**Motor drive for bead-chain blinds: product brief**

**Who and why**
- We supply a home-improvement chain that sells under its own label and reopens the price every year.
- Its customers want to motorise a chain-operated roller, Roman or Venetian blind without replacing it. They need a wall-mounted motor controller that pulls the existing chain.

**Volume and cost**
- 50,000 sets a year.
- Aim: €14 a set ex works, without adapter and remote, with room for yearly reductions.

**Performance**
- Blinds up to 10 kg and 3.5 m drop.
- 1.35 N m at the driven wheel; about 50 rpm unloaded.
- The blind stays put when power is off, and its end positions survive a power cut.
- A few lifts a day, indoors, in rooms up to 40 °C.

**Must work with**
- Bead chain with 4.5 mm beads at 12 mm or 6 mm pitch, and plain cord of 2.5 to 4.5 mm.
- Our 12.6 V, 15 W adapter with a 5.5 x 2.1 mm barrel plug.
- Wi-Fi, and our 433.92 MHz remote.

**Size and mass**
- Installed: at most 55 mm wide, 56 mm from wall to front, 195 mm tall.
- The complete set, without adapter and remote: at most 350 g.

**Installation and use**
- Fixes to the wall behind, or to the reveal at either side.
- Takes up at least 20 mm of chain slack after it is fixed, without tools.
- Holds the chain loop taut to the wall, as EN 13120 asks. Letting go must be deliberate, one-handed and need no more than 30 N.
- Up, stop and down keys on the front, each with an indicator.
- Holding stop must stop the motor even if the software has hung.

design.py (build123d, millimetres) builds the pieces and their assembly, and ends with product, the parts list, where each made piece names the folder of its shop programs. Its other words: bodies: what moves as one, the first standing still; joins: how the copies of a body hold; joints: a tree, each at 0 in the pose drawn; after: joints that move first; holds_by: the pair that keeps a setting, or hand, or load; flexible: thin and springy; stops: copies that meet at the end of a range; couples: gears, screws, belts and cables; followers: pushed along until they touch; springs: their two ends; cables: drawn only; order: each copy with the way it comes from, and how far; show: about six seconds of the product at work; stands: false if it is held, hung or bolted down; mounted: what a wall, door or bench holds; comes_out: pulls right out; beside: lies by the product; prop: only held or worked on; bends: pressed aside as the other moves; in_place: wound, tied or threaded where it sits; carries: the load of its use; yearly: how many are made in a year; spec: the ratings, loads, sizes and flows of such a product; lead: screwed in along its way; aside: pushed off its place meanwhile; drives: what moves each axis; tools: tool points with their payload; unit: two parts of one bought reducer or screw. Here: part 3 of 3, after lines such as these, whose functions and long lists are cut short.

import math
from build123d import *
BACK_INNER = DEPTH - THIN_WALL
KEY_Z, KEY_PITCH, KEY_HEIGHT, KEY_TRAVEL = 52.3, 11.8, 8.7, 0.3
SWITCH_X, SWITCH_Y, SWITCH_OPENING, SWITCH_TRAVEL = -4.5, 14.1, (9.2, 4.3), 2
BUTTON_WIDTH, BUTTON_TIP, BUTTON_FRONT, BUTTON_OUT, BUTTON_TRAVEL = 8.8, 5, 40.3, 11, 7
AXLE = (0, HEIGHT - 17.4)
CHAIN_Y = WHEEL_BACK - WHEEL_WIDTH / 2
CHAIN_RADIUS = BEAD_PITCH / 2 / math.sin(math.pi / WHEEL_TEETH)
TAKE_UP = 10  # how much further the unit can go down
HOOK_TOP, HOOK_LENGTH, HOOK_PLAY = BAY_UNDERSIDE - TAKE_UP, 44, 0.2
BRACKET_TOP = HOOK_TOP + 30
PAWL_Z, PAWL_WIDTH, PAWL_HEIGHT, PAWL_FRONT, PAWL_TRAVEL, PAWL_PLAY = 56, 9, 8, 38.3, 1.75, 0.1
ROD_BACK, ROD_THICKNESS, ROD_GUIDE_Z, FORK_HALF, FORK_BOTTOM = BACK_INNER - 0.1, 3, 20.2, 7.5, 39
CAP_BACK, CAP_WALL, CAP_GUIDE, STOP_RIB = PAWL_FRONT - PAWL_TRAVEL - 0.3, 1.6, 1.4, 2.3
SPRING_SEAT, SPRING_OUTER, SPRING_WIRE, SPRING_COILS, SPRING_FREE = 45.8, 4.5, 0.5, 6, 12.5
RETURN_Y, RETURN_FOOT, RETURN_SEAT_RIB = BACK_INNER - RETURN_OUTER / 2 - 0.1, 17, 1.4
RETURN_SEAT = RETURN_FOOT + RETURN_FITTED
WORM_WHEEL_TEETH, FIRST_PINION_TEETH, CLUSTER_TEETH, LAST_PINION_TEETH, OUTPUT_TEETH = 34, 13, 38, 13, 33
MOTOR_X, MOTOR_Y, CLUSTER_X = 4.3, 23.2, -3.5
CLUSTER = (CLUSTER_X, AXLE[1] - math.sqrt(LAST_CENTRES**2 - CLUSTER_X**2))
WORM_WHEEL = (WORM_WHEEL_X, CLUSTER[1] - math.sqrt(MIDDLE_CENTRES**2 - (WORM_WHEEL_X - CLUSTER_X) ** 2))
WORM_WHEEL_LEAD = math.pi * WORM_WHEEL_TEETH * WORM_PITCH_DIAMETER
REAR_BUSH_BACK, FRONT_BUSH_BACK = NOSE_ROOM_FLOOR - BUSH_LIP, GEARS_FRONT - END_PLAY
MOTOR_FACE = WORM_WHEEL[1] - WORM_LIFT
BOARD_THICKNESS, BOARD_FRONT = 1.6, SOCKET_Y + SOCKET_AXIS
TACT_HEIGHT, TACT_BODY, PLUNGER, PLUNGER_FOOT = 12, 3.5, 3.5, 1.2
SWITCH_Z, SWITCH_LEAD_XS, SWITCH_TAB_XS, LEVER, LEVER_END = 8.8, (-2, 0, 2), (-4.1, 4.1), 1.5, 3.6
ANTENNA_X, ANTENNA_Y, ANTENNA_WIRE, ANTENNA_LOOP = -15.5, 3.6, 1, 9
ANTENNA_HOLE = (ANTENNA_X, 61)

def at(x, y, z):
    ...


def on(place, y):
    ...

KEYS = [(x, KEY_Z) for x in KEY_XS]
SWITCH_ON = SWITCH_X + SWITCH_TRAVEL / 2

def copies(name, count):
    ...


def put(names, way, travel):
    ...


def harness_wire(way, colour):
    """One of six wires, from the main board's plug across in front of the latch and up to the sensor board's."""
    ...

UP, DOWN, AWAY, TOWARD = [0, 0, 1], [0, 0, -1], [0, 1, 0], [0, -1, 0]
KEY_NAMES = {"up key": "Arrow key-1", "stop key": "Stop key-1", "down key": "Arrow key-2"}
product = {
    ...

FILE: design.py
    "joints": [
        {"name": "mount", "type": "slide", "on": "bracket", "moves": "unit", "at": at(0, BACK_INNER, HOOK_TOP - HOOK_LENGTH / 2), "axis": UP,
         "range": [-TAKE_UP, HOOK_TOP], "after": {"release": BUTTON_TRAVEL}, "comes_out": True,
         "holds_by": "hand"},  # only while it is slid on or released; in use the sprung pawl holds it in the rack against the chain's pull
        {"name": "wheel", "type": "hinge", "on": "unit", "moves": "wheel", "at": on(AXLE, REAR_BUSH_BACK), "axis": AWAY},
        {"name": "cluster", "type": "hinge", "on": "unit", "moves": "cluster", "at": on(CLUSTER, MOTOR_Y), "axis": AWAY},
        {"name": "worm wheel", "type": "hinge", "on": "unit", "moves": "worm wheel", "at": on(WORM_WHEEL, MOTOR_Y), "axis": AWAY},
        {"name": "rotor", "type": "hinge", "on": "unit", "moves": "rotor", "at": at(MOTOR_X, MOTOR_Y, MOTOR_FACE), "axis": UP},
        {"name": "release", "type": "slide", "on": "unit", "moves": "release", "at": at(0, ROD_BACK - ROD_THICKNESS / 2, 0), "axis": UP,
         "range": [0, BUTTON_TRAVEL]},
        {"name": "pawl", "type": "slide", "on": "unit", "moves": "pawl", "at": at(0, BACK_INNER, PAWL_Z), "axis": TOWARD, "range": [0, PAWL_TRAVEL]},
        {"name": "power", "type": "slide", "on": "unit", "moves": "power", "at": at(SWITCH_ON, SWITCH_Y, SWITCH_Z), "axis": [1, 0, 0],
         "range": [-SWITCH_TRAVEL, 0], "holds_by": ["Switch lever-1", "Power switch-1"]},
        *[{"name": name, "type": "slide", "on": "unit", "moves": name, "at": on(place, BOARD_FRONT - TACT_BODY), "axis": AWAY, "range": [0, KEY_TRAVEL]}
          for name, place in zip(KEY_NAMES, KEYS)],
    ],
    "stops": [
        {"joint": "mount", "at": -TAKE_UP, "between": ["Housing-1", "Wall bracket-1"]},
        {"joint": "release", "at": 0, "between": ["Release button-1", "Housing-1"]},
        {"joint": "release", "at": BUTTON_TRAVEL, "between": ["Release button-1", "Latch cap-1"]},
        *[{"joint": "power", "at": end, "between": ["Switch lever-1", "Power switch-1"]} for end in (-SWITCH_TRAVEL, 0)],
        *[{"joint": name, "at": KEY_TRAVEL, "between": [f"Key plunger-{k + 1}", f"Key switch-{k + 1}"]} for k, name in enumerate(KEY_NAMES)],
    ],
    "couples": [
        {"follows": "cluster", "drive": "wheel", "ratio": -OUTPUT_TEETH / LAST_PINION_TEETH, "between": ["Cluster gear-1", "Output gear-1"]},
        {"follows": "worm wheel", "drive": "cluster", "ratio": -CLUSTER_TEETH / FIRST_PINION_TEETH, "between": ["First pinion-1", "Cluster gear-1"]},
        {"follows": "rotor", "drive": "worm wheel", "ratio": WORM_WHEEL_TEETH, "between": ["Worm-1", "Worm wheel-1"]},
    ],
    "followers": [{"joint": "pawl", "between": ["Pawl-1", "Release button-1", "Wall bracket-1"], "toward": -1}],
    "springs": [{"copy": "Latch spring-1", "from": ["unit", at(0, CAP_BACK, PAWL_Z)], "to": ["pawl", at(0, SPRING_SEAT, PAWL_Z)]},
                {"copy": "Button spring-1", "from": ["unit", at(0, RETURN_Y, RETURN_SEAT)], "to": ["release", at(0, RETURN_Y, RETURN_FOOT)]}],
    "bends": [["Bead chain-1", "Chain wheel-1"]],  # the teeth carry the beads along rather than press them aside
    # 9 mN m an ampere over 0.22 A, 252 to 1 and 40 % (greased worm 47 at a friction of 0.08, spur stages and bearings 86) give 1.35 N m at
    # load; at rated torque it is about 22 rpm. At rest the worm locks from a friction of 0.072, and at 0.05 the 1.7 mN m that the rated
    # load puts on the rotor is less than the motor's drag of 2.
    "drives": [{"joint": "wheel", "by": ["Motor-1", "Motor rotor-1"], "rated": 1.35, "peak": 1.9, "speed": 300}],
    "tools": [{"on": "Chain wheel-1", "at": at(CHAIN_RADIUS, CHAIN_Y, AXLE[1]), "payload_kg": 10}],  # the 10 kg blind acts through its own tube and sprocket
    # 12.6 V, 1.2 A: from the adapter through power socket, 2 A fuse, reverse diode and a P-channel transistor to H-bridge and converter,
    # all on the main board. The power switch works the transistor's gate, and carries none of the load.
    # 3.3 V, 0.3 A: the converter feeds controller, Wi-Fi module, remote receiver, LEDs and Hall latches; it takes 0.1 A of the adapter's 1.2.
    # Motor: DRV8874 bridge (0.2 ohm, 6 A peak, limited to 2.35 A), red and black wires of the harness (AWG 22), sensor board, motor tabs. The controller
    # ramps the bridge's duty, and holds the motor's current times that duty, which is the adapter's, to 1.1 A: 65 % at rated torque, 30 % at a stall.
    # After a stall it runs the wheel back two turns, to relieve the chain.
    # Encoder: two Hall latches on the sensor board; orange 3.3 V, brown ground, yellow and green to the controller.
    # Keys: controller inputs on the main board. On the stop key the controller brakes the motor; while it is held, the key also grounds
    # the bridge's current reference, which starves the motor whatever the controller does.
    # Remote: the white wire is the 433.92 MHz antenna of the receiver.
    "cables": [
        *[harness_wire(way, colour) for way, colour in enumerate(("red", "orange", "yellow", "green", "brown", "black"))],
        {"d": ANTENNA_WIRE, "finish": "white plastic", "through": [
            ["unit", on(ANTENNA_HOLE, BOARD_FRONT), TOWARD], ["unit", at(ANTENNA_X, ANTENNA_Y, 74), UP], ["unit", at(ANTENNA_X, ANTENNA_Y, 120), UP],
            ["unit", at(-ANTENNA_LOOP, ANTENNA_Y, 134), UP], ["unit", at(-ANTENNA_LOOP, ANTENNA_Y, 150), UP], ["unit", at(-3, ANTENNA_Y, 157), [1, 0, 0]],
            ["unit", at(3, ANTENNA_Y, 157), [1, 0, 0]], ["unit", at(ANTENNA_LOOP, ANTENNA_Y, 150), DOWN], ["unit", at(ANTENNA_LOOP, ANTENNA_Y, 125), DOWN]]},
    ],
    "order": [
        {"group": "sensor", "steps": [{"put": ["Sensor board-1"]}, put("Harness socket-2", DOWN, 10), put("Harness plug-2", DOWN, 12)]},
        {"group": "worm", "steps": [{"put": ["Worm-1"]}, put(["Bearing inner ring-1", "Bearing outer ring-1"], UP, 8)]},
        {"group": "motor", "steps": [
            {"put": ["Motor-1", "Motor rotor-1"]}, put("@worm", UP, 12), put("Motor plate-1", UP, 28), put(copies("Motor screw", 2), UP, 28),
            put("@sensor", DOWN, 15), put("Encoder magnet-1", DOWN, 10)]},
        {"group": "output", "steps": [{"put": ["Output shaft-1"]}, put("Output gear-1", TOWARD, 25)]},
        {"group": "first gear", "steps": [{"put": ["First pinion-1"]}, put("Worm wheel-1", AWAY, 8)]},
        {"group": "lid", "steps": [{"put": ["Gear lid-1"]}, put("Bush-2", AWAY, 12)]},
        {"group": "gearmotor", "steps": [
            {"put": ["Gear case-1"]}, put("Bush-1", TOWARD, 26), put(copies("Gear pin", 2), TOWARD, 24), put("@output", TOWARD, 40), put("@motor", TOWARD, 32),
            {**put("@first gear", TOWARD, 22), "lead": WORM_WHEEL_LEAD, "at": on(WORM_WHEEL, MOTOR_Y)}, put("Cluster gear-1", TOWARD, 22),
            put("@lid", TOWARD, 12),  # over 1.5 g of grease on the worm and the teeth
            put(copies("Lid screw", 4), TOWARD, 15)]},
        {"group": "board", "steps": [
            {"put": ["Main board-1"]}, *[put([f"Key switch-{k}", f"Key plunger-{k}"], TOWARD, 12) for k in (1, 2, 3)], put("Power socket-1", TOWARD, 15),
            put(["Power switch-1", "Switch lever-1"], TOWARD, 10), put("Harness socket-1", AWAY, 10)]},
        {"group": "front", "steps": [
            {"put": ["Front cover-1"]}, put("Window strip-1", AWAY, 18), put("Light pipe-1", AWAY, 18), put(list(KEY_NAMES.values()), AWAY, 18),
            put("Motor pad-1", AWAY, 15), put("@board", AWAY, 18), put(copies("Board screw", 2), AWAY, 20), put("@gearmotor", AWAY, 25),
            put(copies("Mount screw", 2), AWAY, 45), put("Harness plug-1", AWAY, 25)]},
        {"group": "back", "steps": [
            {"put": ["Housing-1"]}, {"put": ["Release button-1"], "path": [[0, 0, BUTTON_OUT + 3], [0, -42, 0]]}, put("Pawl-1", TOWARD, 45),
            put(["Latch spring-1", "Button spring-1"], TOWARD, 42), put("Latch cap-1", TOWARD, 42), put(copies("Cap screw", 2), TOWARD, 42),
            put("Motor pad-2", TOWARD, 38)]},
        {"group": "bracket", "steps": [{"put": ["Wall bracket-1"]}, put(copies("Wall screw", 2), TOWARD, 50)]},
        {"put": ["@front"]},
        put("@back", AWAY, 42),
        put(copies("Bay screw", 2) + copies("Closing screw", 2), AWAY, 45),
        put("Rating label-1", AWAY, 5),
        put("Switch knob-1", DOWN, 10),
        put("Chain wheel-1", AWAY, 18),
        {"put": ["Bead chain-1"], "in_place": "wound"},  # its loop is laid half round the wheel
        put("Wheel cover-1", AWAY, 20),
        {**put("@bracket", DOWN, BRACKET_TOP + BUTTON_OUT + 2), "aside": {"Pawl-1": [0, -PAWL_TRAVEL, 0]}},
        put(["Fine chain wheel-1", "Cord wheel-1"], UP, 20),
    ],
    "show": [
        {"move": {"release": BUTTON_TRAVEL}, "seconds": 0.3},
        {"move": {"mount": TAKE_UP}, "seconds": 0.7},
        {"move": {"release": 0}, "seconds": 0.2},
        {"move": {"mount": 0}, "seconds": 0.7},
        {"move": {"up key": KEY_TRAVEL}, "seconds": 0.2},
        {"light": True, "move": {"up key": 0}, "seconds": 0.2},
        {"move": {"wheel": 480}, "seconds": 1.6, "steady": True},
        {"move": {"stop key": KEY_TRAVEL}, "seconds": 0.2},
        {"move": {"stop key": 0, "down key": KEY_TRAVEL}, "seconds": 0.2},
        {"move": {"down key": 0, "wheel": 0}, "seconds": 1.6, "steady": True},
    ],
    "carries": [{"on": ["Chain wheel-1"], "newtons": 112, "way": UP}],
    "stands": False,
    "mounted": ["Wall bracket-1", *copies("Wall screw", 2)],
    "beside": ["Fine chain wheel-1", "Cord wheel-1"],
    "spec": {"grams": 237 + 37, "volts": 12.6, "watts": 15, "loads": [{"joint": "wheel", "newton_metres": 1.35}]},
}
